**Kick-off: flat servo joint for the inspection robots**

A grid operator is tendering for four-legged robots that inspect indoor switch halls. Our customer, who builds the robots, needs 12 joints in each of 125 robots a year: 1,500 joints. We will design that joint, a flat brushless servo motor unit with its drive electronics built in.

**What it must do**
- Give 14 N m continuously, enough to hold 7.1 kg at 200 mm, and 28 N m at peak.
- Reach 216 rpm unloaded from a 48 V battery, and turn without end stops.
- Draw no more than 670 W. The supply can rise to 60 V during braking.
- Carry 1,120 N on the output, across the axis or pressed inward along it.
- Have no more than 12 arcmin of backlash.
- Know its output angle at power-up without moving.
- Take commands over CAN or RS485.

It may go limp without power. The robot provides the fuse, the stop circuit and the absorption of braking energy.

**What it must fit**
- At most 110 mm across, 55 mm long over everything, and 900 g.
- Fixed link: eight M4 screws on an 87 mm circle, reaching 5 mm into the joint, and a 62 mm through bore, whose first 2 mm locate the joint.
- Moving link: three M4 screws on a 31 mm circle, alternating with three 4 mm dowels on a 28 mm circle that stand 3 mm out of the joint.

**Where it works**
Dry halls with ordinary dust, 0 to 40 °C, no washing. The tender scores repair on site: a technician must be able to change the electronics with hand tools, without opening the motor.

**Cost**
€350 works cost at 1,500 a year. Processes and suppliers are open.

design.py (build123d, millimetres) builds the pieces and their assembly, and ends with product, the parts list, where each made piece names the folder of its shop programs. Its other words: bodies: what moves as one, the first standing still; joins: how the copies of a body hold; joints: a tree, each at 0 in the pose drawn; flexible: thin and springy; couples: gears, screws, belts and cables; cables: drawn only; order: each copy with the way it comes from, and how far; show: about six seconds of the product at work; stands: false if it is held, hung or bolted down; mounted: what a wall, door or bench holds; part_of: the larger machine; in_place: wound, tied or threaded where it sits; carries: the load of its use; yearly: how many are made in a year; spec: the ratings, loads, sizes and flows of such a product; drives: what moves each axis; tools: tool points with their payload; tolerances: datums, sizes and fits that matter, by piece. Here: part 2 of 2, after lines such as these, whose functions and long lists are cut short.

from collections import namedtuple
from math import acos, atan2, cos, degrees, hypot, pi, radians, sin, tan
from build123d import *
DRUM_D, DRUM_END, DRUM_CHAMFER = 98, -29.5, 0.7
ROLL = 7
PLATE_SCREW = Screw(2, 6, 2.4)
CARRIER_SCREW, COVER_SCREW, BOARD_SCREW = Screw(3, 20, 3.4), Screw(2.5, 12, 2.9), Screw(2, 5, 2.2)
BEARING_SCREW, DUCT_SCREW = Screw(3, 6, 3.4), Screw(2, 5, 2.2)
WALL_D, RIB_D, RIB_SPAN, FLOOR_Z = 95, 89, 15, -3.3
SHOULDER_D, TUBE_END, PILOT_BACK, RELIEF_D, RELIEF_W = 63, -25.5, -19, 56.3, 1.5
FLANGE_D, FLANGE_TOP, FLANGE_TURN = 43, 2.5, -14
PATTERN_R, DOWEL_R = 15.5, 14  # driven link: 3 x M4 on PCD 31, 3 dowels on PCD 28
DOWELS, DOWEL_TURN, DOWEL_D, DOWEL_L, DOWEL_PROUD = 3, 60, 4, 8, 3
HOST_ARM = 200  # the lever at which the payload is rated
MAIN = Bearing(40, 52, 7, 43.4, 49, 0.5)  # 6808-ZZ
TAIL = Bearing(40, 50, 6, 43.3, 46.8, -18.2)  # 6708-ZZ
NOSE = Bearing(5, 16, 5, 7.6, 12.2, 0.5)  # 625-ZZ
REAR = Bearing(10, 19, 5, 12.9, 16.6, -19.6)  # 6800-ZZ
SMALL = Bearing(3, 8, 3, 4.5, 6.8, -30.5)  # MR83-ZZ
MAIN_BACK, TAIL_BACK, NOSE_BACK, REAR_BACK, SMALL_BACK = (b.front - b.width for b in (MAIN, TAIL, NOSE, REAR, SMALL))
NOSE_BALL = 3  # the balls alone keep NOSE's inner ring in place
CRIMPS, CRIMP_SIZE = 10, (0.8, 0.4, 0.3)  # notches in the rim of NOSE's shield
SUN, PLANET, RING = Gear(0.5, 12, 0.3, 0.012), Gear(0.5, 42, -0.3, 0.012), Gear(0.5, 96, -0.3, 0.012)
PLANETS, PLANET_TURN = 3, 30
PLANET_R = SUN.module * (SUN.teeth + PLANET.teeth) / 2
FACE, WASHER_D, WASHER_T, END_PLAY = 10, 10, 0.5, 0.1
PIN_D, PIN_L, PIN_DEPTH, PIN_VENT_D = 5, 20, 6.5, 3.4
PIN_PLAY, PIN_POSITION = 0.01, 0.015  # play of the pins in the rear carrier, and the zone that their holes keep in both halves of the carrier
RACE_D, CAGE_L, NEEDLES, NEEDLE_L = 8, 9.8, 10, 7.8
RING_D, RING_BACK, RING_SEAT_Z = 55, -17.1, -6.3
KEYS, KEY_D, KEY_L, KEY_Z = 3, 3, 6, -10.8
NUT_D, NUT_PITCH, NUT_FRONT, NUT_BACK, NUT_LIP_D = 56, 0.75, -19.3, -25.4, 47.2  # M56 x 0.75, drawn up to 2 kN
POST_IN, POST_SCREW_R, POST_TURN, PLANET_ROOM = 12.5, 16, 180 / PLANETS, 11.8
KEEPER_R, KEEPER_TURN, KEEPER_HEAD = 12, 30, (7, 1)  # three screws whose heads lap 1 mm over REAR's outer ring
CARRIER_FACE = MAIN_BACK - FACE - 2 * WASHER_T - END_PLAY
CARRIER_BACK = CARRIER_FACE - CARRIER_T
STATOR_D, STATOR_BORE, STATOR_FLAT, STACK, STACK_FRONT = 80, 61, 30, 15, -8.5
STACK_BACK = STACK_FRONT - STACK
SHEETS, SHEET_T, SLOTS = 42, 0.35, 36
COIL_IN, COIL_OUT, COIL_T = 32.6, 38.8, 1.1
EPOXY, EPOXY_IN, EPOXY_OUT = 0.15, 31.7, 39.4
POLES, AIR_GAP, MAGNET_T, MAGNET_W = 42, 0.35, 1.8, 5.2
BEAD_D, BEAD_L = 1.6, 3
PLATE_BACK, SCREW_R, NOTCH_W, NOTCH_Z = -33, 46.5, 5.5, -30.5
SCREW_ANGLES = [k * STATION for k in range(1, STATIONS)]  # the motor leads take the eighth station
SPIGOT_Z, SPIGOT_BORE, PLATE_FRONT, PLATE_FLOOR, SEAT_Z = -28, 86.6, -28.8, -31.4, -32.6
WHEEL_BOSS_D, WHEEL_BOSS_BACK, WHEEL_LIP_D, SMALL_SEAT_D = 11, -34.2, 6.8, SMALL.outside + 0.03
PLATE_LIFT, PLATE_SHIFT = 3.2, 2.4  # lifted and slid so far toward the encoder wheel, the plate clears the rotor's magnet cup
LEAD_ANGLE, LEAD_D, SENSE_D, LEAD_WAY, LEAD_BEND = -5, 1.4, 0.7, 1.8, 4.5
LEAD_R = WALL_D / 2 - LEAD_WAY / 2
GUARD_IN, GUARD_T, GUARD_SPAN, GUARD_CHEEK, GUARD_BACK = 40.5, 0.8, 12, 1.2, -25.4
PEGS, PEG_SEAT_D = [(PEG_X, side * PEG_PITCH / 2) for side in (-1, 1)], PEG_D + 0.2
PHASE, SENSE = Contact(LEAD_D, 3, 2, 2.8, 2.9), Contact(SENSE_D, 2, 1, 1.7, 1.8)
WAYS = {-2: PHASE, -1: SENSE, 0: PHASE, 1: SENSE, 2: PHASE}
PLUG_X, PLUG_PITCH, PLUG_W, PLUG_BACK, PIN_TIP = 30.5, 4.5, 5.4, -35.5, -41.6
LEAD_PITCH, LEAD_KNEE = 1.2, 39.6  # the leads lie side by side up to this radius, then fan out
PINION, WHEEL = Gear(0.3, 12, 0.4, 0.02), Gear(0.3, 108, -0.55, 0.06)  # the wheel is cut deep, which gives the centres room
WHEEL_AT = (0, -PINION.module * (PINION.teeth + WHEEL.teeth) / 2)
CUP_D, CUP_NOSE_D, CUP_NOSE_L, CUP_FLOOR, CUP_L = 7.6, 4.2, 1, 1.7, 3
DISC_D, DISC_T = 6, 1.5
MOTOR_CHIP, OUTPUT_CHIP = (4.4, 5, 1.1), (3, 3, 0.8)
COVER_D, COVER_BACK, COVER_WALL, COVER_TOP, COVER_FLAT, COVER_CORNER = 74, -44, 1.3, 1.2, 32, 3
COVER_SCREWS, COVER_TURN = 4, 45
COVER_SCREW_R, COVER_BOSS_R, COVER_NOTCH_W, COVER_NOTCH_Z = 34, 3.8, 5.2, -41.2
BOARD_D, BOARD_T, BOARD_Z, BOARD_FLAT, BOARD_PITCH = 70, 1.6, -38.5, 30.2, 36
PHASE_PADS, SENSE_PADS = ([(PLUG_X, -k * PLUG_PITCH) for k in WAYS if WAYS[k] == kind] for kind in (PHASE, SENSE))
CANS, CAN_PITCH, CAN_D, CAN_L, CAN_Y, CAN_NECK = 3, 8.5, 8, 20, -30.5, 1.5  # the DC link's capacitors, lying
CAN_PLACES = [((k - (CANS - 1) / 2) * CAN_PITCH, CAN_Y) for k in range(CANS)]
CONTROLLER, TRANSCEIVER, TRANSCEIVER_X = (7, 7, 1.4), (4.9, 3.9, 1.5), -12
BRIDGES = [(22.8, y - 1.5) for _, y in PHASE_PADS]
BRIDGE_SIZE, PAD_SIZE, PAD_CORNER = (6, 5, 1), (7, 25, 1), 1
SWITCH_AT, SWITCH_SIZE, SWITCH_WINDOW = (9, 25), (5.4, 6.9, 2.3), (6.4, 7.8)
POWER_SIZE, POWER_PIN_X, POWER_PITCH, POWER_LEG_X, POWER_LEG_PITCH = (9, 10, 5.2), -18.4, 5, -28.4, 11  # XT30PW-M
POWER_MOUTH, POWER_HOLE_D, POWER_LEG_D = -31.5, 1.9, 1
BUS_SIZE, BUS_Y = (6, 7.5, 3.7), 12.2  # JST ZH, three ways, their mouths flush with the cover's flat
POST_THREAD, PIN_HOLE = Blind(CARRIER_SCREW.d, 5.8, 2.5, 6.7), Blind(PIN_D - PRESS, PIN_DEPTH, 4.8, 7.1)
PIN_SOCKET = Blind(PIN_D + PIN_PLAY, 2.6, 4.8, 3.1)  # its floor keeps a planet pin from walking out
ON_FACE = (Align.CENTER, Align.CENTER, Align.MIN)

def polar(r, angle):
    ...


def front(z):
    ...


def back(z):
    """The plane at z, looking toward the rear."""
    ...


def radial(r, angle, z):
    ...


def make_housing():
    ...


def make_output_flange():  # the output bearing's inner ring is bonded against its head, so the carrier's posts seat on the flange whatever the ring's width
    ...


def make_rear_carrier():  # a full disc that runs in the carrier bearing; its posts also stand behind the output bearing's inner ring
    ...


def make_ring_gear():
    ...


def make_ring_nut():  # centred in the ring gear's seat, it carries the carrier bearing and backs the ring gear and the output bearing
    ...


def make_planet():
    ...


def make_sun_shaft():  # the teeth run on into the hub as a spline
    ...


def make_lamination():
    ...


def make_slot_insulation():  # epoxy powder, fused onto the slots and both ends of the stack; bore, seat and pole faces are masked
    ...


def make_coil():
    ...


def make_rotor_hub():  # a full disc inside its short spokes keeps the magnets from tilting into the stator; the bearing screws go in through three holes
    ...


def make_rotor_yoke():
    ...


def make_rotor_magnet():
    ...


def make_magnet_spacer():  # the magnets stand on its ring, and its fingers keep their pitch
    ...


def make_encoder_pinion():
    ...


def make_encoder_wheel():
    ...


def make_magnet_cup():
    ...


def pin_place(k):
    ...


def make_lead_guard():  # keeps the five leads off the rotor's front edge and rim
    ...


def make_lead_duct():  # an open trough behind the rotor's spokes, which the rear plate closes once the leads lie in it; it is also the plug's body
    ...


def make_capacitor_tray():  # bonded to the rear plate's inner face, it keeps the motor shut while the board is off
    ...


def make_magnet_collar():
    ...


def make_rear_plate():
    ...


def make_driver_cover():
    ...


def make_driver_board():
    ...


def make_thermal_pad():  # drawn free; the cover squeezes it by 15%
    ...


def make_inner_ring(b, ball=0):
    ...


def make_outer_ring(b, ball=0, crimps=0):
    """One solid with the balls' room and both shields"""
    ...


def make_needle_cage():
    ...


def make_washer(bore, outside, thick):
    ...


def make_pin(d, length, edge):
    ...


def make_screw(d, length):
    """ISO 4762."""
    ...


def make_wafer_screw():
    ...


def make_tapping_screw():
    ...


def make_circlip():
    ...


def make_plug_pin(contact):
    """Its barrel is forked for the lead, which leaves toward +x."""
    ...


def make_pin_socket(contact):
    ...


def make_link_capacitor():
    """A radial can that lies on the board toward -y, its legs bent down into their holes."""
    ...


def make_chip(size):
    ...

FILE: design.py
def make_address_switch():
    with BuildPart() as switch:
        Box(*SWITCH_SIZE, align=ON_FACE)
        with Locations((0.6, 0, SWITCH_SIZE[2])):
            with GridLocations(0, 1.27, 1, 4):
                Box(0.8, 0.6, 0.6, align=ON_FACE)
    return switch.part


def make_power_socket():
    """XT30PW-M, at its place on the board, its mouth toward -x."""
    long, wide, high = POWER_SIZE
    with BuildPart() as socket:
        with BuildSketch(Plane.YZ.offset(POWER_MOUTH)):
            RectangleRounded(wide, high, 1, align=(Align.CENTER, Align.MIN))
        extrude(amount=long)
        with Locations((POWER_LEG_X, 0, 0)):  # the two soldered legs take the plug's pull
            Box(2, POWER_LEG_PITCH + 1, high / 2, align=ON_FACE)
            with GridLocations(0, POWER_LEG_PITCH, 1, 2):
                Cylinder(0.4, 2 * BOARD_T + 1)
        with BuildSketch(Plane.YZ.offset(POWER_MOUTH)):
            with Locations((0, high / 2)):
                RectangleRounded(wide - 1.2, high - 1.2, 0.6)
        extrude(amount=long - 3, mode=Mode.SUBTRACT)
        with BuildSketch(Plane.YZ.offset(POWER_MOUTH + 1)):
            with Locations((-POWER_PITCH / 2, high / 2), (POWER_PITCH / 2, high / 2)):
                Circle(1)
        extrude(amount=POWER_PIN_X - POWER_MOUTH)
        with BuildSketch(front(-BOARD_T - 0.5)):
            with Locations((POWER_PIN_X, -POWER_PITCH / 2), (POWER_PIN_X, POWER_PITCH / 2)):
                Circle(0.8)
        extrude(amount=BOARD_T + 0.5 + high / 2)
    return socket.part


def make_bus_socket():
    """JST S3B-ZR, its mouth at x = 0."""
    long, wide, high = BUS_SIZE
    with BuildPart() as socket:
        Box(long, wide, high, align=(Align.MIN, Align.CENTER, Align.MIN))
        with BuildSketch(Plane.YZ):
            with Locations((0, high / 2)):
                Rectangle(wide - 2.6, high - 1)
        extrude(amount=long - 1.5, mode=Mode.SUBTRACT)
        with BuildSketch(Plane.YZ.offset(1)):
            with Locations((0, high / 2)):
                with GridLocations(1.5, 0, 3, 1):
                    Circle(0.25)
        extrude(amount=long - 2)
    return socket.part


# Places
AXIS_H = DRUM_D / 2
CASE = Plane((0, 0, AXIS_H), x_dir=(0, 1, 0), z_dir=(1, 0, 0)).location * Rot(0, 0, ROLL)
STATOR = CASE * Rot(0, 0, LEAD_ANGLE)
OUTPUT = CASE * Rot(0, 0, FLANGE_TURN)
CARRIER = OUTPUT * Rot(0, 0, PLANET_TURN)
PINS = [CARRIER * Rot(0, 0, k * 360 / PLANETS) * Pos(PLANET_R, 0, 0) for k in range(PLANETS)]
WHEEL_AXIS = CASE * Pos(*WHEEL_AT)
BOARD = CASE * back(BOARD_Z).location
PLANET_Z = MAIN_BACK - WASHER_T - END_PLAY / 2 - FACE
COIL_END = STACK_FRONT + EPOXY + COIL_T

if __name__ == "__main__":
    lamination, coil, magnet, planet = make_lamination(), make_coil(), make_rotor_magnet(), make_planet()
    dowel, planet_pin, ring_key = make_pin(DOWEL_D, DOWEL_L, 0.4), make_pin(PIN_D, PIN_L, 0.5), make_pin(KEY_D, KEY_L, 0.3)
    washer, cage = make_washer(PIN_D + 0.1, WASHER_D, WASHER_T), make_needle_cage()
    cup, disc = make_magnet_cup(), make_pin(DISC_D, DISC_T, 0.15)
    carrier_screw, plate_screw, cover_screw, board_screw = (make_screw(s.d, s.length) for s in (CARRIER_SCREW, PLATE_SCREW, COVER_SCREW, BOARD_SCREW))
    bearing_screw, duct_screw = make_wafer_screw(), make_tapping_screw()
    bridge, bus_socket, capacitor = make_chip(BRIDGE_SIZE), make_bus_socket(), make_link_capacitor()
    phase_pin, sensor_pin, phase_socket, sensor_socket = make_plug_pin(PHASE), make_plug_pin(SENSE), make_pin_socket(PHASE), make_pin_socket(SENSE)
    assembly = Compound(children=[
        CASE * make_housing(),  # Housing-1
        CASE * Pos(0, 0, MAIN_BACK) * make_outer_ring(MAIN),  # Output bearing outer-1
        CASE * Pos(0, 0, MAIN_BACK) * make_inner_ring(MAIN),  # Output bearing inner-1
        CASE * make_ring_gear(),  # Ring gear-1
        *[CASE * at * Pos(0, 0, KEY_Z - KEY_L) * ring_key for at in PolarLocations(RING_D / 2, KEYS)],  # Ring key
        CASE * make_ring_nut(),  # Ring nut-1
        CASE * Pos(0, 0, TAIL_BACK) * make_outer_ring(TAIL),  # Carrier bearing outer-1
        CASE * Pos(0, 0, TAIL_BACK) * make_inner_ring(TAIL),  # Carrier bearing inner-1
        *[STATOR * Pos(0, 0, STACK_FRONT - SHEET_T - k * STACK / SHEETS) * lamination for k in range(SHEETS)],  # Lamination
        STATOR * Pos(0, 0, STACK_FRONT - STACK / 2) * make_slot_insulation(),  # Slot insulation-1
        *[STATOR * Pos(0, 0, STACK_FRONT - STACK / 2) * Rot(0, 0, k * 360 / SLOTS) * coil for k in range(SLOTS)],  # Stator coil
        STATOR * radial(COIL_IN, 0, COIL_END + BEAD_D / 2).location * make_chip((BEAD_D, BEAD_D, BEAD_L)),  # Thermistor-1
        STATOR * make_lead_guard(),  # Lead guard-1
        OUTPUT * make_output_flange(),  # Output flange-1
        *[OUTPUT * at * Pos(0, 0, FLANGE_TOP + DOWEL_PROUD - DOWEL_L) * dowel for at in PolarLocations(DOWEL_R, DOWELS, DOWEL_TURN)],  # Dowel
        CASE * Pos(0, 0, NOSE_BACK) * make_outer_ring(NOSE, NOSE_BALL, CRIMPS),  # Centre bearing outer-1
        CASE * Pos(0, 0, NOSE_BACK) * make_inner_ring(NOSE, NOSE_BALL),  # Centre bearing inner-1
        *[at * Pos(0, 0, MAIN_BACK + PIN_DEPTH - PIN_L) * planet_pin for at in PINS],  # Planet pin
        *[at * Pos(0, 0, z) * washer for z in (MAIN_BACK - WASHER_T, CARRIER_FACE) for at in PINS],  # Thrust washer
        *[at * Pos(0, 0, PLANET_Z + (FACE - CAGE_L) / 2) * cage for at in PINS],  # Needle cage
        *[at * Pos(0, 0, PLANET_Z) * Rot(0, 0, 180 / PLANET.teeth) * planet for at in PINS],  # Planet gear
        CARRIER * make_rear_carrier(),  # Rear carrier-1
        *[CARRIER * at * back(CARRIER_BACK).location * carrier_screw for at in PolarLocations(POST_SCREW_R, PLANETS, POST_TURN)],  # Carrier screw
        CASE * Pos(0, 0, REAR_BACK) * make_outer_ring(REAR),  # Rotor bearing outer-1
        CASE * Pos(0, 0, REAR_BACK) * make_inner_ring(REAR),  # Rotor bearing inner-1
        *[CARRIER * at * back(REAR_BACK).location * bearing_screw for at in PolarLocations(KEEPER_R, PLANETS, KEEPER_TURN)],  # Bearing screw
        CARRIER * Pos(0, 0, REAR.front) * make_circlip(),  # Circlip-1
        CARRIER * make_sun_shaft(),  # Sun shaft-1
        CARRIER * Rot(0, 0, KEEPER_TURN) * make_rotor_hub(),  # Rotor hub-1
        CASE * make_rotor_yoke(),  # Rotor yoke-1
        CASE * make_magnet_spacer(),  # Magnet spacer-1
        *[CASE * Pos(0, 0, STACK_BACK) * Rot(0, 0, k * 360 / POLES) * magnet for k in range(POLES)],  # Rotor magnet
        CASE * make_encoder_pinion(),  # Encoder pinion-1
        WHEEL_AXIS * Rot(0, 0, 180 / WHEEL.teeth) * make_encoder_wheel(),  # Encoder wheel-1
        WHEEL_AXIS * Pos(0, 0, SMALL_BACK) * make_outer_ring(SMALL),  # Encoder bearing outer-1
        WHEEL_AXIS * Pos(0, 0, SMALL_BACK) * make_inner_ring(SMALL),  # Encoder bearing inner-1
        *[at * back(SMALL_BACK).location * cup for at in (CASE, WHEEL_AXIS)],  # Magnet cup
        *[at * back(SMALL_BACK - CUP_FLOOR).location * disc for at in (CASE, WHEEL_AXIS)],  # Encoder magnet
        CASE * make_rear_plate(),  # Rear plate-1
        CASE * make_capacitor_tray(),  # Capacitor tray-1
        CASE * make_magnet_collar(),  # Magnet collar-1
        CASE * make_lead_duct(),  # Lead duct-1
        *[CASE * pin_place(k) * phase_pin for k in WAYS if WAYS[k] == PHASE],  # Phase pin
        *[CASE * pin_place(k) * sensor_pin for k in WAYS if WAYS[k] == SENSE],  # Sensor pin
        *[CASE * Pos(*at) * back(WHEEL_BOSS_BACK).location * duct_screw for at in PEGS],  # Duct screw
        *[CASE * Pos(*polar(SCREW_R, a)) * back(NOTCH_Z).location * plate_screw for a in SCREW_ANGLES],  # Plate screw
        BOARD * make_driver_board(),  # Driver board-1
        *[BOARD * Pos(x, y, BOARD_T) * bridge for x, y in BRIDGES],  # Half bridge
        CASE * Pos(0, 0, BOARD_Z) * make_chip(MOTOR_CHIP),  # Motor encoder-1
        WHEEL_AXIS * Pos(0, 0, BOARD_Z) * make_chip(OUTPUT_CHIP),  # Output encoder-1
        BOARD * Pos(*SWITCH_AT, BOARD_T) * make_address_switch(),  # Address switch-1
        BOARD * Pos(0, 0, BOARD_T) * make_chip(CONTROLLER),  # Controller-1
        BOARD * Pos(TRANSCEIVER_X, -BUS_Y, BOARD_T) * make_chip(TRANSCEIVER),  # CAN transceiver-1
        BOARD * Pos(TRANSCEIVER_X, BUS_Y, BOARD_T) * make_chip(TRANSCEIVER),  # RS485 transceiver-1
        CASE * Pos(0, 0, BOARD_Z) * make_power_socket(),  # Power socket-1
        *[CASE * Pos(-COVER_FLAT, y, BOARD_Z) * bus_socket for y in (-BUS_Y, BUS_Y)],  # Bus socket
        *[CASE * Pos(x, -y) * phase_socket for x, y in PHASE_PADS],  # Phase socket
        *[CASE * Pos(x, -y) * sensor_socket for x, y in SENSE_PADS],  # Sensor socket
        *[CASE * Pos(x, -y, BOARD_Z) * capacitor for x, y in CAN_PLACES],  # Link capacitor
        *[BOARD * at * Pos(0, 0, BOARD_T) * board_screw for at in GridLocations(BOARD_PITCH, BOARD_PITCH, 2, 2)],  # Board screw
        BOARD * Pos(*BRIDGES[1], BOARD_T + BRIDGE_SIZE[2]) * make_thermal_pad(),  # Thermal pad-1
        CASE * make_driver_cover(),  # Driver cover-1
        *[CASE * at * back(COVER_NOTCH_Z).location * cover_screw for at in PolarLocations(COVER_SCREW_R, COVER_SCREWS, COVER_TURN)],  # Cover screw
    ])


def spot(place, x=0, y=0, z=0):
    return [round(v, 3) for v in (place * Pos(x, y, z)).position]


def way(place, x, y, z):
    return [round(v, 4) for v in ((place * Pos(x, y, z)).position - place.position).normalized()]


def copies(name, count, first=1):
    return [f"{name}-{k}" for k in range(first, first + count)]


def rings(name):
    return [f"{name} bearing outer-1", f"{name} bearing inner-1"]


def pin_holes(hole, turn, z):
    return [{"at": [*(round(v, 3) for v in polar(PLANET_R, turn + k * 360 / PLANETS)), z], "d": hole.d, "size": "H7", "position": PIN_POSITION} for k in range(PLANETS)]


def lead(k, finish, start):
    """From the winding outward along the front wall, rearward under the guard, and along the duct to pin k of the plug."""
    across, bend, out_z, in_z = k * LEAD_PITCH, LEAD_BEND, FLOOR_Z - LEAD_WAY / 2, PLATE_FLOOR + LEAD_WAY / 2
    pin = CASE * pin_place(k)
    path = [*[(STATOR, at, heading) for at, heading in start], (STATOR, (GUARD_IN, across, out_z), (1, 0, 0)),
            (STATOR, (LEAD_R - bend, across, out_z), (1, 0, 0)), (STATOR, (LEAD_R, across, out_z - bend), (0, 0, -1)),
            (STATOR, (LEAD_R, across, in_z + bend), (0, 0, -1)), (STATOR, (LEAD_R - bend, across, in_z), (-1, 0, 0)),
            (pin, (PLUG_W, 0, in_z), (-1, 0, 0)), (pin, (0, 0, in_z), (-1, 0, 0))]
    return {"d": WAYS[k].lead, "finish": finish, "through": [["housing", spot(place, *at), way(place, *heading)] for place, at, heading in path]}


LEADS = {-2: ("yellow plastic", [((*polar(33.5, -20), COIL_END + LEAD_D / 2), (0.3, 1, 0.2))]),
         0: ("red plastic", [((*polar(33, 10), COIL_END + LEAD_D / 2), (0.2, -1, 0.5))]),
         2: ("blue plastic", [((*polar(35, 20), COIL_END + LEAD_D / 2), (0.3, -1, 0.2))]),
         **{k: ("white plastic", [((COIL_IN + BEAD_L, k * SENSE_D / 2, COIL_END + BEAD_D / 2), (1, 0.2 * k, 0.2))]) for k in (-1, 1)}}
FORWARD, REARWARD = [1, 0, 0], [-1, 0, 0]
BLACK = "#232327 anodised aluminium"
MAIN_NAME, TAIL_NAME = "ball bearing 6808-ZZ C3 40x52x7", "ball bearing 6708-ZZ C3 40x50x6"
NOSE_NAME, SMALL_NAME = "ball bearing 625-ZZ 5x16x5", "ball bearing MR83-ZZ 3x8x3"

product = {
    "name": "Pancake servo joint module, 98 mm, 9:1",
    "yearly": 1500,
    "pieces": {
        "Housing": {"folder": "housing", "material": "aluminium 6061-T6", "finish": BLACK,
                    "threads": [{"male": False, "d": NUT_D, "pitch": NUT_PITCH, "from": [0, 0, TUBE_END], "to": [0, 0, PILOT_BACK - RELIEF_W]}]},
        "Ring nut": {"folder": "ring_nut", "material": "aluminium 7075-T6", "finish": "aluminium",
                     "threads": [{"male": True, "d": NUT_D, "pitch": NUT_PITCH, "from": [0, 0, NUT_FRONT], "to": [0, 0, NUT_BACK]}]},
        "Rear plate": {"folder": "rear_plate", "material": "aluminium 6061-T6", "finish": BLACK},
        "Driver cover": {"folder": "driver_cover", "material": "aluminium 6061-T6", "finish": BLACK},
        "Output flange": {"folder": "output_flange", "material": "aluminium 7075-T6", "finish": "aluminium"},
        "Rear carrier": {"folder": "rear_carrier", "material": "aluminium 7075-T6", "finish": "aluminium"},
        "Ring gear": {"folder": "ring_gear", "material": "alloy steel 42CrMo4", "finish": "steel"},  # quenched and tempered as sold
        "Planet gear": {"folder": "planet", "material": "case-hardening steel 16MnCr5", "finish": "steel"},
        "Sun shaft": {"folder": "sun_shaft", "material": "case-hardening steel 16MnCr5", "finish": "steel"},
        "Lamination": {"folder": "lamination", "material": "electrical steel M270-35A", "finish": "steel"},
        "Rotor hub": {"folder": "rotor_hub", "material": "aluminium 7075-T6", "finish": "aluminium"},
        "Rotor yoke": {"folder": "rotor_yoke", "material": "mild steel S235", "finish": "blackened steel"},  # phosphated
        "Magnet spacer": {"folder": "magnet_spacer", "material": "PA12", "finish": "white plastic"},
        "Encoder pinion": {"folder": "encoder_pinion", "material": "brass C360", "finish": "brass"},
        "Encoder wheel": {"folder": "encoder_wheel", "material": "aluminium 7075-T6", "finish": "aluminium"},
        "Magnet cup": {"folder": "magnet_cup", "material": "brass C360", "finish": "brass"},
        "Lead guard": {"folder": "lead_guard", "material": "PA12", "finish": "white plastic"},
        "Lead duct": {"folder": "lead_duct", "material": "PA12", "finish": "white plastic"},
        "Capacitor tray": {"folder": "capacitor_tray", "material": "PA12", "finish": "white plastic"},
        "Magnet collar": {"folder": "magnet_collar", "material": "PA12", "finish": "white plastic"},
        "Driver board": {"folder": "driver_board", "material": "FR4", "finish": "black plastic"},
        "Thermal pad": {"folder": "thermal_pad", "material": "silicone", "finish": "#7fa6c9 rubber"},  # ceramic-filled, 3 W/m K
        "Stator coil": {"bought": "enamelled copper wire 0.53, class 180, 0.64 m for 16 turns", "material": "copper", "finish": "copper", "grams": 1.3},
        "Slot insulation": {"bought": "insulating epoxy resin coating powder, class F", "material": "resin", "finish": "#2f7d5b plastic", "grams": 2.8},
        "Rotor magnet": {"bought": "NdFeB N42SH arc magnet 15 x 5.2 x 1.8", "material": "NdFeB", "finish": "nickel", "grams": 1.05},
        "Encoder magnet": {"bought": "MAGNET 6x1.5", "finish": "nickel"},  # magnetised across the diameter
        "Thermistor": {"bought": "NTC thermistor 10k, epoxy bead", "material": "epoxy", "finish": "black plastic", "grams": 0.05},
        "Output bearing outer": {"bought": MAIN_NAME, "material": "steel", "finish": "steel", "grams": 21},
        "Output bearing inner": {"bought": MAIN_NAME, "material": "steel", "finish": "steel", "grams": 10},
        "Carrier bearing outer": {"bought": TAIL_NAME, "material": "steel", "finish": "steel", "grams": 14.5},
        "Carrier bearing inner": {"bought": TAIL_NAME, "material": "steel", "finish": "steel", "grams": 8.5},
        "Centre bearing outer": {"bought": NOSE_NAME, "material": "steel", "finish": "steel", "grams": 3.8},
        "Centre bearing inner": {"bought": NOSE_NAME, "material": "steel", "finish": "steel", "grams": 1},
        "Rotor bearing outer": {"bought": "BEARING 6800", "grams": 3.5},
        "Rotor bearing inner": {"bought": "BEARING 6800", "grams": 1.8},
        "Encoder bearing outer": {"bought": SMALL_NAME, "material": "steel", "finish": "steel", "grams": 0.45},
        "Encoder bearing inner": {"bought": SMALL_NAME, "material": "steel", "finish": "steel", "grams": 0.2},
        "Needle cage": {"bought": "needle roller bearing cage K5x8x10-TV", "material": "steel", "finish": "steel", "grams": 0.9},
        "Thrust washer": {"bought": "hardened shim washer DIN 988 5x10x0.5", "material": "steel", "finish": "steel", "grams": 0.23},
        "Circlip": {"bought": "circlip DIN 471 10x1", "material": "spring steel", "finish": "blackened steel", "grams": 0.35, "flexible": True},
        "Planet pin": {"bought": "hardened and ground dowel pin 5x20, h5, 60 HRC", "material": "steel", "finish": "steel", "grams": 3},
        "Dowel": {"bought": "ISO2338 4x8"},
        "Ring key": {"bought": "ISO2338 3x6"},
        "Carrier screw": {"bought": "ISO4762 M3x20"},
        "Bearing screw": {"bought": "wafer head socket screw M3x6, head 7 x 1", "material": "steel", "finish": "blackened steel", "grams": 0.55,
                          "threads": [{"male": True, "d": BEARING_SCREW.d, "pitch": 0.5, "from": [0, 0, 0], "to": [0, 0, -BEARING_SCREW.length]}]},
        "Duct screw": {"bought": "TAPPING 2x5"},
        "Plate screw": {"bought": "ISO4762 M2x6", "finish": "blackened steel"},
        "Cover screw": {"bought": "ISO4762 M2.5x12", "finish": "blackened steel"},
        "Board screw": {"bought": "ISO4762 M2x5"},
        "Half bridge": {"bought": "dual MOSFET NVMFD6H840NL 80 V 74 A 6.9 mOhm, DFN 5x6", "material": "epoxy", "finish": "black plastic", "grams": 0.1},
        "Link capacitor": {"bought": "low-ESR electrolytic capacitor 120 uF 80 V 105 C, 8x20", "material": "aluminium", "finish": "#1d2a4a plastic", "grams": 1.6},
        "Phase pin": {"bought": "connector pin 2 mm, solder fork, 24 A", "material": "brass", "finish": "gold", "grams": 0.45},
        "Sensor pin": {"bought": "connector pin 1 mm, solder fork", "material": "brass", "finish": "gold", "grams": 0.2},
        "Phase socket": {"bought": "connector receptacle for a 2 mm pin, 24 A", "material": "brass", "finish": "gold", "grams": 0.1},
        "Sensor socket": {"bought": "connector receptacle for a 1 mm pin", "material": "brass", "finish": "gold", "grams": 0.05},
        "Motor encoder": {"bought": "magnetic angle sensor chip MT6825, 18 bit, TSSOP-16", "material": "epoxy", "finish": "black plastic", "grams": 0.06},
        "Output encoder": {"bought": "magnetic angle sensor chip MT6701QT, 14 bit, QFN-16", "material": "epoxy", "finish": "black plastic", "grams": 0.03},
        "Address switch": {"bought": "DIP switch DSHP04, 4 ways", "material": "PA6", "finish": "#c9a24a plastic", "grams": 0.2},
        "Controller": {"bought": "microcontroller STM32G474CBT6, LQFP-48", "material": "epoxy", "finish": "black plastic", "grams": 0.2},
        "CAN transceiver": {"bought": "CAN transceiver chip SN65HVD230, 3.3 V, SO-8", "material": "epoxy", "finish": "black plastic", "grams": 0.08},
        "RS485 transceiver": {"bought": "RS485 transceiver chip SN65HVD75, 3.3 V, SO-8", "material": "epoxy", "finish": "black plastic", "grams": 0.08},
        "Power socket": {"bought": "connector XT30PW-M 15 A", "material": "PA6", "finish": "yellow plastic", "grams": 1.3},
        "Bus socket": {"bought": "connector JST S3B-ZR-SM4A", "material": "PA6", "finish": "#e6dfc8 plastic", "grams": 0.2},
    },
    "bodies": {
        "housing": ["Housing-1"],
        "carrier": ["Output flange-1", "Rear carrier-1", "Output bearing inner-1", "Carrier bearing inner-1", "Centre bearing outer-1", "Rotor bearing outer-1",
                    *copies("Dowel", 3), *copies("Planet pin", 3), *copies("Thrust washer", 6), *copies("Needle cage", 3), *copies("Carrier screw", 3),
                    *copies("Bearing screw", 3)],
        **{f"planet {k}": [f"Planet gear-{k}"] for k in (1, 2, 3)},
        "rotor": ["Sun shaft-1", "Rotor hub-1", "Rotor yoke-1", *copies("Rotor magnet", POLES), "Centre bearing inner-1", "Rotor bearing inner-1",
                  "Circlip-1", "Magnet spacer-1", "Encoder pinion-1", "Magnet cup-1", "Encoder magnet-1"],
        "encoder wheel": ["Encoder wheel-1", "Encoder bearing inner-1", "Magnet cup-2", "Encoder magnet-2"],
    },
    "joins": [
        ["Output bearing outer-1", "Housing-1", "glue"], ["Ring gear-1", "Housing-1", "glue"], ["Carrier bearing outer-1", "Ring nut-1", "glue"],
        ["Output bearing inner-1", "Output flange-1", "glue"], ["Centre bearing outer-1", "Output flange-1", "glue"],
        ["Carrier bearing inner-1", "Rear carrier-1", "glue"], *[[key, "Ring gear-1", "glue"] for key in copies("Ring key", KEYS)],
        *[[sheet, "Housing-1", "glue"] for sheet in copies("Lamination", SHEETS)],
        *[[f"Lamination-{k + 1}", f"Lamination-{k}", "glue"] for k in range(1, SHEETS)],
        ["Slot insulation-1", "Lamination-1", "glue"],
        *[[turns, "Slot insulation-1", "tie"] for turns in copies("Stator coil", SLOTS)],  # wound and varnished
        ["Thermistor-1", "Stator coil-1", "glue"], ["Lead guard-1", "Housing-1", "glue"],
        *[[pin, "Lead duct-1", "glue"] for pin in (*copies("Phase pin", 3), *copies("Sensor pin", 2))],  # potted, with a gauge plate over their tips
        *[[pin, "Output flange-1", "press"] for pin in (*copies("Dowel", 3), *copies("Planet pin", 3))],
        ["Sun shaft-1", "Rotor hub-1", "glue"], ["Rotor yoke-1", "Rotor hub-1", "glue"], ["Magnet spacer-1", "Rotor hub-1", "glue"],
        *[[pole, "Rotor yoke-1", "glue"] for pole in copies("Rotor magnet", POLES)],
        ["Rotor bearing inner-1", "Rotor hub-1", "press"], ["Circlip-1", "Rotor hub-1", "snap"],
        ["Encoder pinion-1", "Sun shaft-1", "glue"], ["Magnet cup-1", "Encoder pinion-1", "glue"], ["Magnet cup-2", "Encoder wheel-1", "glue"],
        ["Encoder magnet-1", "Magnet cup-1", "glue"], ["Encoder magnet-2", "Magnet cup-2", "glue"],
        ["Encoder bearing outer-1", "Rear plate-1", "glue"], ["Encoder bearing inner-1", "Encoder wheel-1", "press"],
        ["Capacitor tray-1", "Rear plate-1", "glue"], ["Magnet collar-1", "Rear plate-1", "glue"],  # the collar with silicone, so that it peels off
        *[[part, "Driver board-1", "solder"] for part in (*copies("Half bridge", 3), "Motor encoder-1", "Output encoder-1", "Address switch-1",
                                                         "Controller-1", "CAN transceiver-1", "RS485 transceiver-1",
                                                         "Power socket-1", *copies("Bus socket", 2), *copies("Phase socket", 3), *copies("Sensor socket", 2))],
        *[[can, "Driver board-1", "solder"] for can in copies("Link capacitor", CANS)],  # and bedded in silicone
        ["Thermal pad-1", "Driver cover-1", "glue"],  # it clings by its own tack
    ],
    "joints": [
        {"name": "output", "type": "hinge", "on": "housing", "moves": "carrier", "at": spot(CASE, z=MAIN.front - MAIN.width / 2), "axis": FORWARD},
        *[{"name": f"planet {k}", "type": "hinge", "on": "carrier", "moves": f"planet {k}", "at": spot(at, z=PLANET_Z + FACE / 2), "axis": FORWARD}
          for k, at in enumerate(PINS, 1)],
        {"name": "rotor", "type": "hinge", "on": "carrier", "moves": "rotor", "at": spot(CASE, z=REAR.front), "axis": FORWARD},
        {"name": "encoder wheel", "type": "hinge", "on": "housing", "moves": "encoder wheel", "at": spot(WHEEL_AXIS, z=SMALL.front), "axis": FORWARD},
    ],
    # The rotor runs in the carrier: 8 turns on it, and so 9 in the housing, for one turn of the output.
    "couples": [
        *[{"follows": f"planet {k}", "drive": "output", "ratio": -RING.teeth / PLANET.teeth, "between": [f"Planet gear-{k}", "Ring gear-1"]} for k in (1, 2, 3)],
        {"follows": "rotor", "drive": "planet 1", "ratio": -PLANET.teeth / SUN.teeth, "between": ["Sun shaft-1", "Planet gear-1"]},
        {"follows": "encoder wheel", "drive": "rotor", "ratio": -PINION.teeth / WHEEL.teeth * (1 + SUN.teeth / RING.teeth),
         "between": ["Encoder wheel-1", "Encoder pinion-1"]},
    ],
    "drives": [{"joint": "output", "by": ["Lamination-21", "Rotor magnet-1"], "rated": 14, "peak": 28, "speed": 216 * 6, "brake": False}],
    "tools": [{"on": "Output flange-1", "at": spot(OUTPUT, HOST_ARM, 0, FLANGE_TOP), "payload_kg": 7.1}],
    # Winding: AabBCcaABbcC three times round, in star; each phase is two strings of six coils in parallel.
    #   0.3 ohm between lines, 43 rpm a volt, and 1.7 N m an ampere of phase amplitude at the output.
    # Rails: VBUS 48 V (12 to 60), 14 A at most, from the host through the XT30 (J1); +12V, 0.2 A, from U5, for the gate driver U4;
    #   +3V3, 0.25 A, from U6, for the controller U1, both encoders, the current amplifiers and the transceivers.
    # DC link: 3 x 120 uF and 18 uF of ceramics at 48 V; 1.1 V of ripple at 21 A and 32 kHz; plugging in through 1 uH and 30 mOhm overshoots by 13%.
    # Thermistor: two AWG 30 leads, the plug's 1 mm pins and sockets J7 and J8 to the controller's ADC. Encoders U2 (rotor, SPI) and U3 (output, SSI) sit on the board.
    # The plug is keyed by the board's posts, and the board pulls off it with the motor shut. With the rear plate off, the duct swings out on its leads.
    # Commands: CAN at J2, RS485 at J3, behind the clamp D3. There is no brake; the fuse, the stop button that cuts VBUS, the precharge and the clamp for braking energy belong to the host.
    # Heat: about 40 W at rated load leaves through the stator's seat and the mounting face into the host's link; the thermistor limits the current.
    "cables": [lead(k, *LEADS[k]) for k in WAYS],
    "order": [
        {"put": ["Housing-1"]},
        {"group": "stator", "steps": [
            {"put": ["Lamination-1"]},
            *[{"put": [sheet], "from": REARWARD, "travel": 10} for sheet in copies("Lamination", SHEETS - 1, 2)],
            {"put": ["Slot insulation-1"], "in_place": "poured"},
            *[{"put": copies("Stator coil", SLOTS)[k::2], "in_place": "wound"} for k in (0, 1)],
            {"put": ["Thermistor-1"], "from": FORWARD, "travel": 10}]},
        {"put": ["@stator"], "from": REARWARD, "travel": 30},
        {"put": ["Lead guard-1"], "from": REARWARD, "travel": 30},
        # The reducer goes in within the compound's open time, and is turned by hand so that the planets centre the ring gear before it sets.
        {"put": rings("Output"), "from": REARWARD, "travel": 35},
        {"put": ["Ring gear-1"], "from": REARWARD, "travel": 30},
        {"put": copies("Ring key", KEYS), "from": REARWARD, "travel": 25},
        {"group": "flange", "steps": [
            {"put": ["Output flange-1"]},
            {"put": rings("Centre"), "from": REARWARD, "travel": 15},
            {"put": copies("Planet pin", 3), "from": REARWARD, "travel": 10},
            {"put": copies("Dowel", 3), "from": FORWARD, "travel": 10}]},
        {"put": ["@flange"], "from": FORWARD, "travel": 30},
        {"put": copies("Thrust washer", 3), "from": REARWARD, "travel": 30},
        {"put": copies("Needle cage", 3), "from": REARWARD, "travel": 30},
        {"put": copies("Planet gear", 3), "from": REARWARD, "travel": 30},
        {"put": copies("Thrust washer", 3, 4), "from": REARWARD, "travel": 20},
        {"put": ["Rear carrier-1"], "from": REARWARD, "travel": 30},
        {"put": copies("Carrier screw", 3), "from": REARWARD, "travel": 35},
        {"group": "ring nut", "steps": [{"put": ["Ring nut-1"]}, {"put": rings("Carrier"), "from": FORWARD, "travel": 10}]},
        {"put": ["@ring nut"], "from": REARWARD, "travel": 15},
        {"group": "rotor", "steps": [
            {"put": ["Rotor hub-1"]},
            {"put": rings("Rotor"), "from": FORWARD, "travel": 10},
            {"put": ["Circlip-1"], "from": FORWARD, "travel": 5},
            {"put": ["Rotor yoke-1"], "from": FORWARD, "travel": 15},
            {"put": ["Magnet spacer-1"], "from": FORWARD, "travel": 20},
            {"put": copies("Rotor magnet", POLES), "from": FORWARD, "travel": 20},
            {"put": ["Sun shaft-1"], "from": FORWARD, "travel": 25},
            {"put": ["Encoder pinion-1"], "from": REARWARD, "travel": 10},
            {"put": ["Magnet cup-1"], "from": REARWARD, "travel": 10},
            {"put": ["Encoder magnet-1"], "from": REARWARD, "travel": 10}]},
        # The balanced rotor is let down on a screw fixture, whose rod passes through the centre bearing into the sun's centre hole; nothing is pressed.
        {"put": ["@rotor"], "from": REARWARD, "travel": 35},
        {"put": copies("Bearing screw", 3), "from": REARWARD, "travel": 20},
        # The pins are soldered to their leads with the stator; each is pushed into its cavity from behind, and takes its lead into the open trough.
        {"put": ["Lead duct-1"], "from": REARWARD, "travel": 15},
        {"put": [*copies("Phase pin", 3), *copies("Sensor pin", 2)], "from": REARWARD, "travel": 10},
        {"group": "rear plate", "steps": [
            {"put": ["Rear plate-1"]},
            {"put": ["Capacitor tray-1"], "from": FORWARD, "travel": 10},
            {"put": rings("Encoder"), "from": FORWARD, "travel": 10},
            {"put": ["Encoder wheel-1"], "from": FORWARD, "travel": 12},
            {"put": ["Magnet cup-2"], "from": REARWARD, "travel": 10},
            {"put": ["Encoder magnet-2"], "from": REARWARD, "travel": 10}]},
        {"put": ["@rear plate"], "path": [[-PLATE_LIFT, 0, 0], [PLATE_SHIFT * v for v in way(CASE, *WHEEL_AT, 0)], [-15, 0, 0]]},
        {"put": copies("Plate screw", len(SCREW_ANGLES)), "from": REARWARD, "travel": 20},
        {"put": copies("Duct screw", 2), "from": REARWARD, "travel": 15},
        # The collar follows the plate, which needs the whole centre hole to slide past the magnet cup; it comes off before the plate does.
        {"put": ["Magnet collar-1"], "from": REARWARD, "travel": 10},
        {"group": "driver", "steps": [
            {"put": ["Driver board-1"]},
            {"put": [*copies("Half bridge", 3), "Address switch-1", "Controller-1", "CAN transceiver-1", "RS485 transceiver-1"], "from": REARWARD, "travel": 10},
            {"put": ["Motor encoder-1", "Output encoder-1", "Power socket-1", *copies("Bus socket", 2), *copies("Phase socket", 3), *copies("Sensor socket", 2),
                     *copies("Link capacitor", CANS)], "from": FORWARD, "travel": 10}]},
        {"put": ["@driver"], "from": REARWARD, "travel": 15},
        {"put": copies("Board screw", 4), "from": REARWARD, "travel": 12},
        {"group": "cover", "steps": [{"put": ["Driver cover-1"]}, {"put": ["Thermal pad-1"], "from": FORWARD, "travel": 15}]},
        {"put": ["@cover"], "from": REARWARD, "travel": 18},
        {"put": copies("Cover screw", 4), "from": REARWARD, "travel": 20},
    ],
    "tolerances": {
        "Output flange": {"general": "ISO 2768-mK", "features": pin_holes(PIN_HOLE, PLANET_TURN, MAIN_BACK + PIN_HOLE.depth / 2)},
        "Rear carrier": {"general": "ISO 2768-mK", "features": pin_holes(PIN_SOCKET, 0, CARRIER_FACE - PIN_SOCKET.depth / 2)},
    },
    "show": [{"move": {"output": 90}, "seconds": 1.2}, {"move": {"output": -60}, "seconds": 1.5}, {"move": {"output": 360}, "seconds": 3.3}],
    "carries": [{"on": ["Output flange-1"], "newtons": 1120}, {"on": ["Output flange-1"], "newtons": 1120, "way": REARWARD}],
    "stands": False, "mounted": ["Housing-1"], "part_of": "robot leg or arm",
    "spec": {"size": [49.5, DRUM_D, DRUM_D], "grams": 705, "volts": 48, "watts": 670,
             "mates": [["Housing-1", "PCD 87"], ["Output flange-1", "PCD 31"]],
             "loads": [{"joint": "output", "newton_metres": 28}]},
}
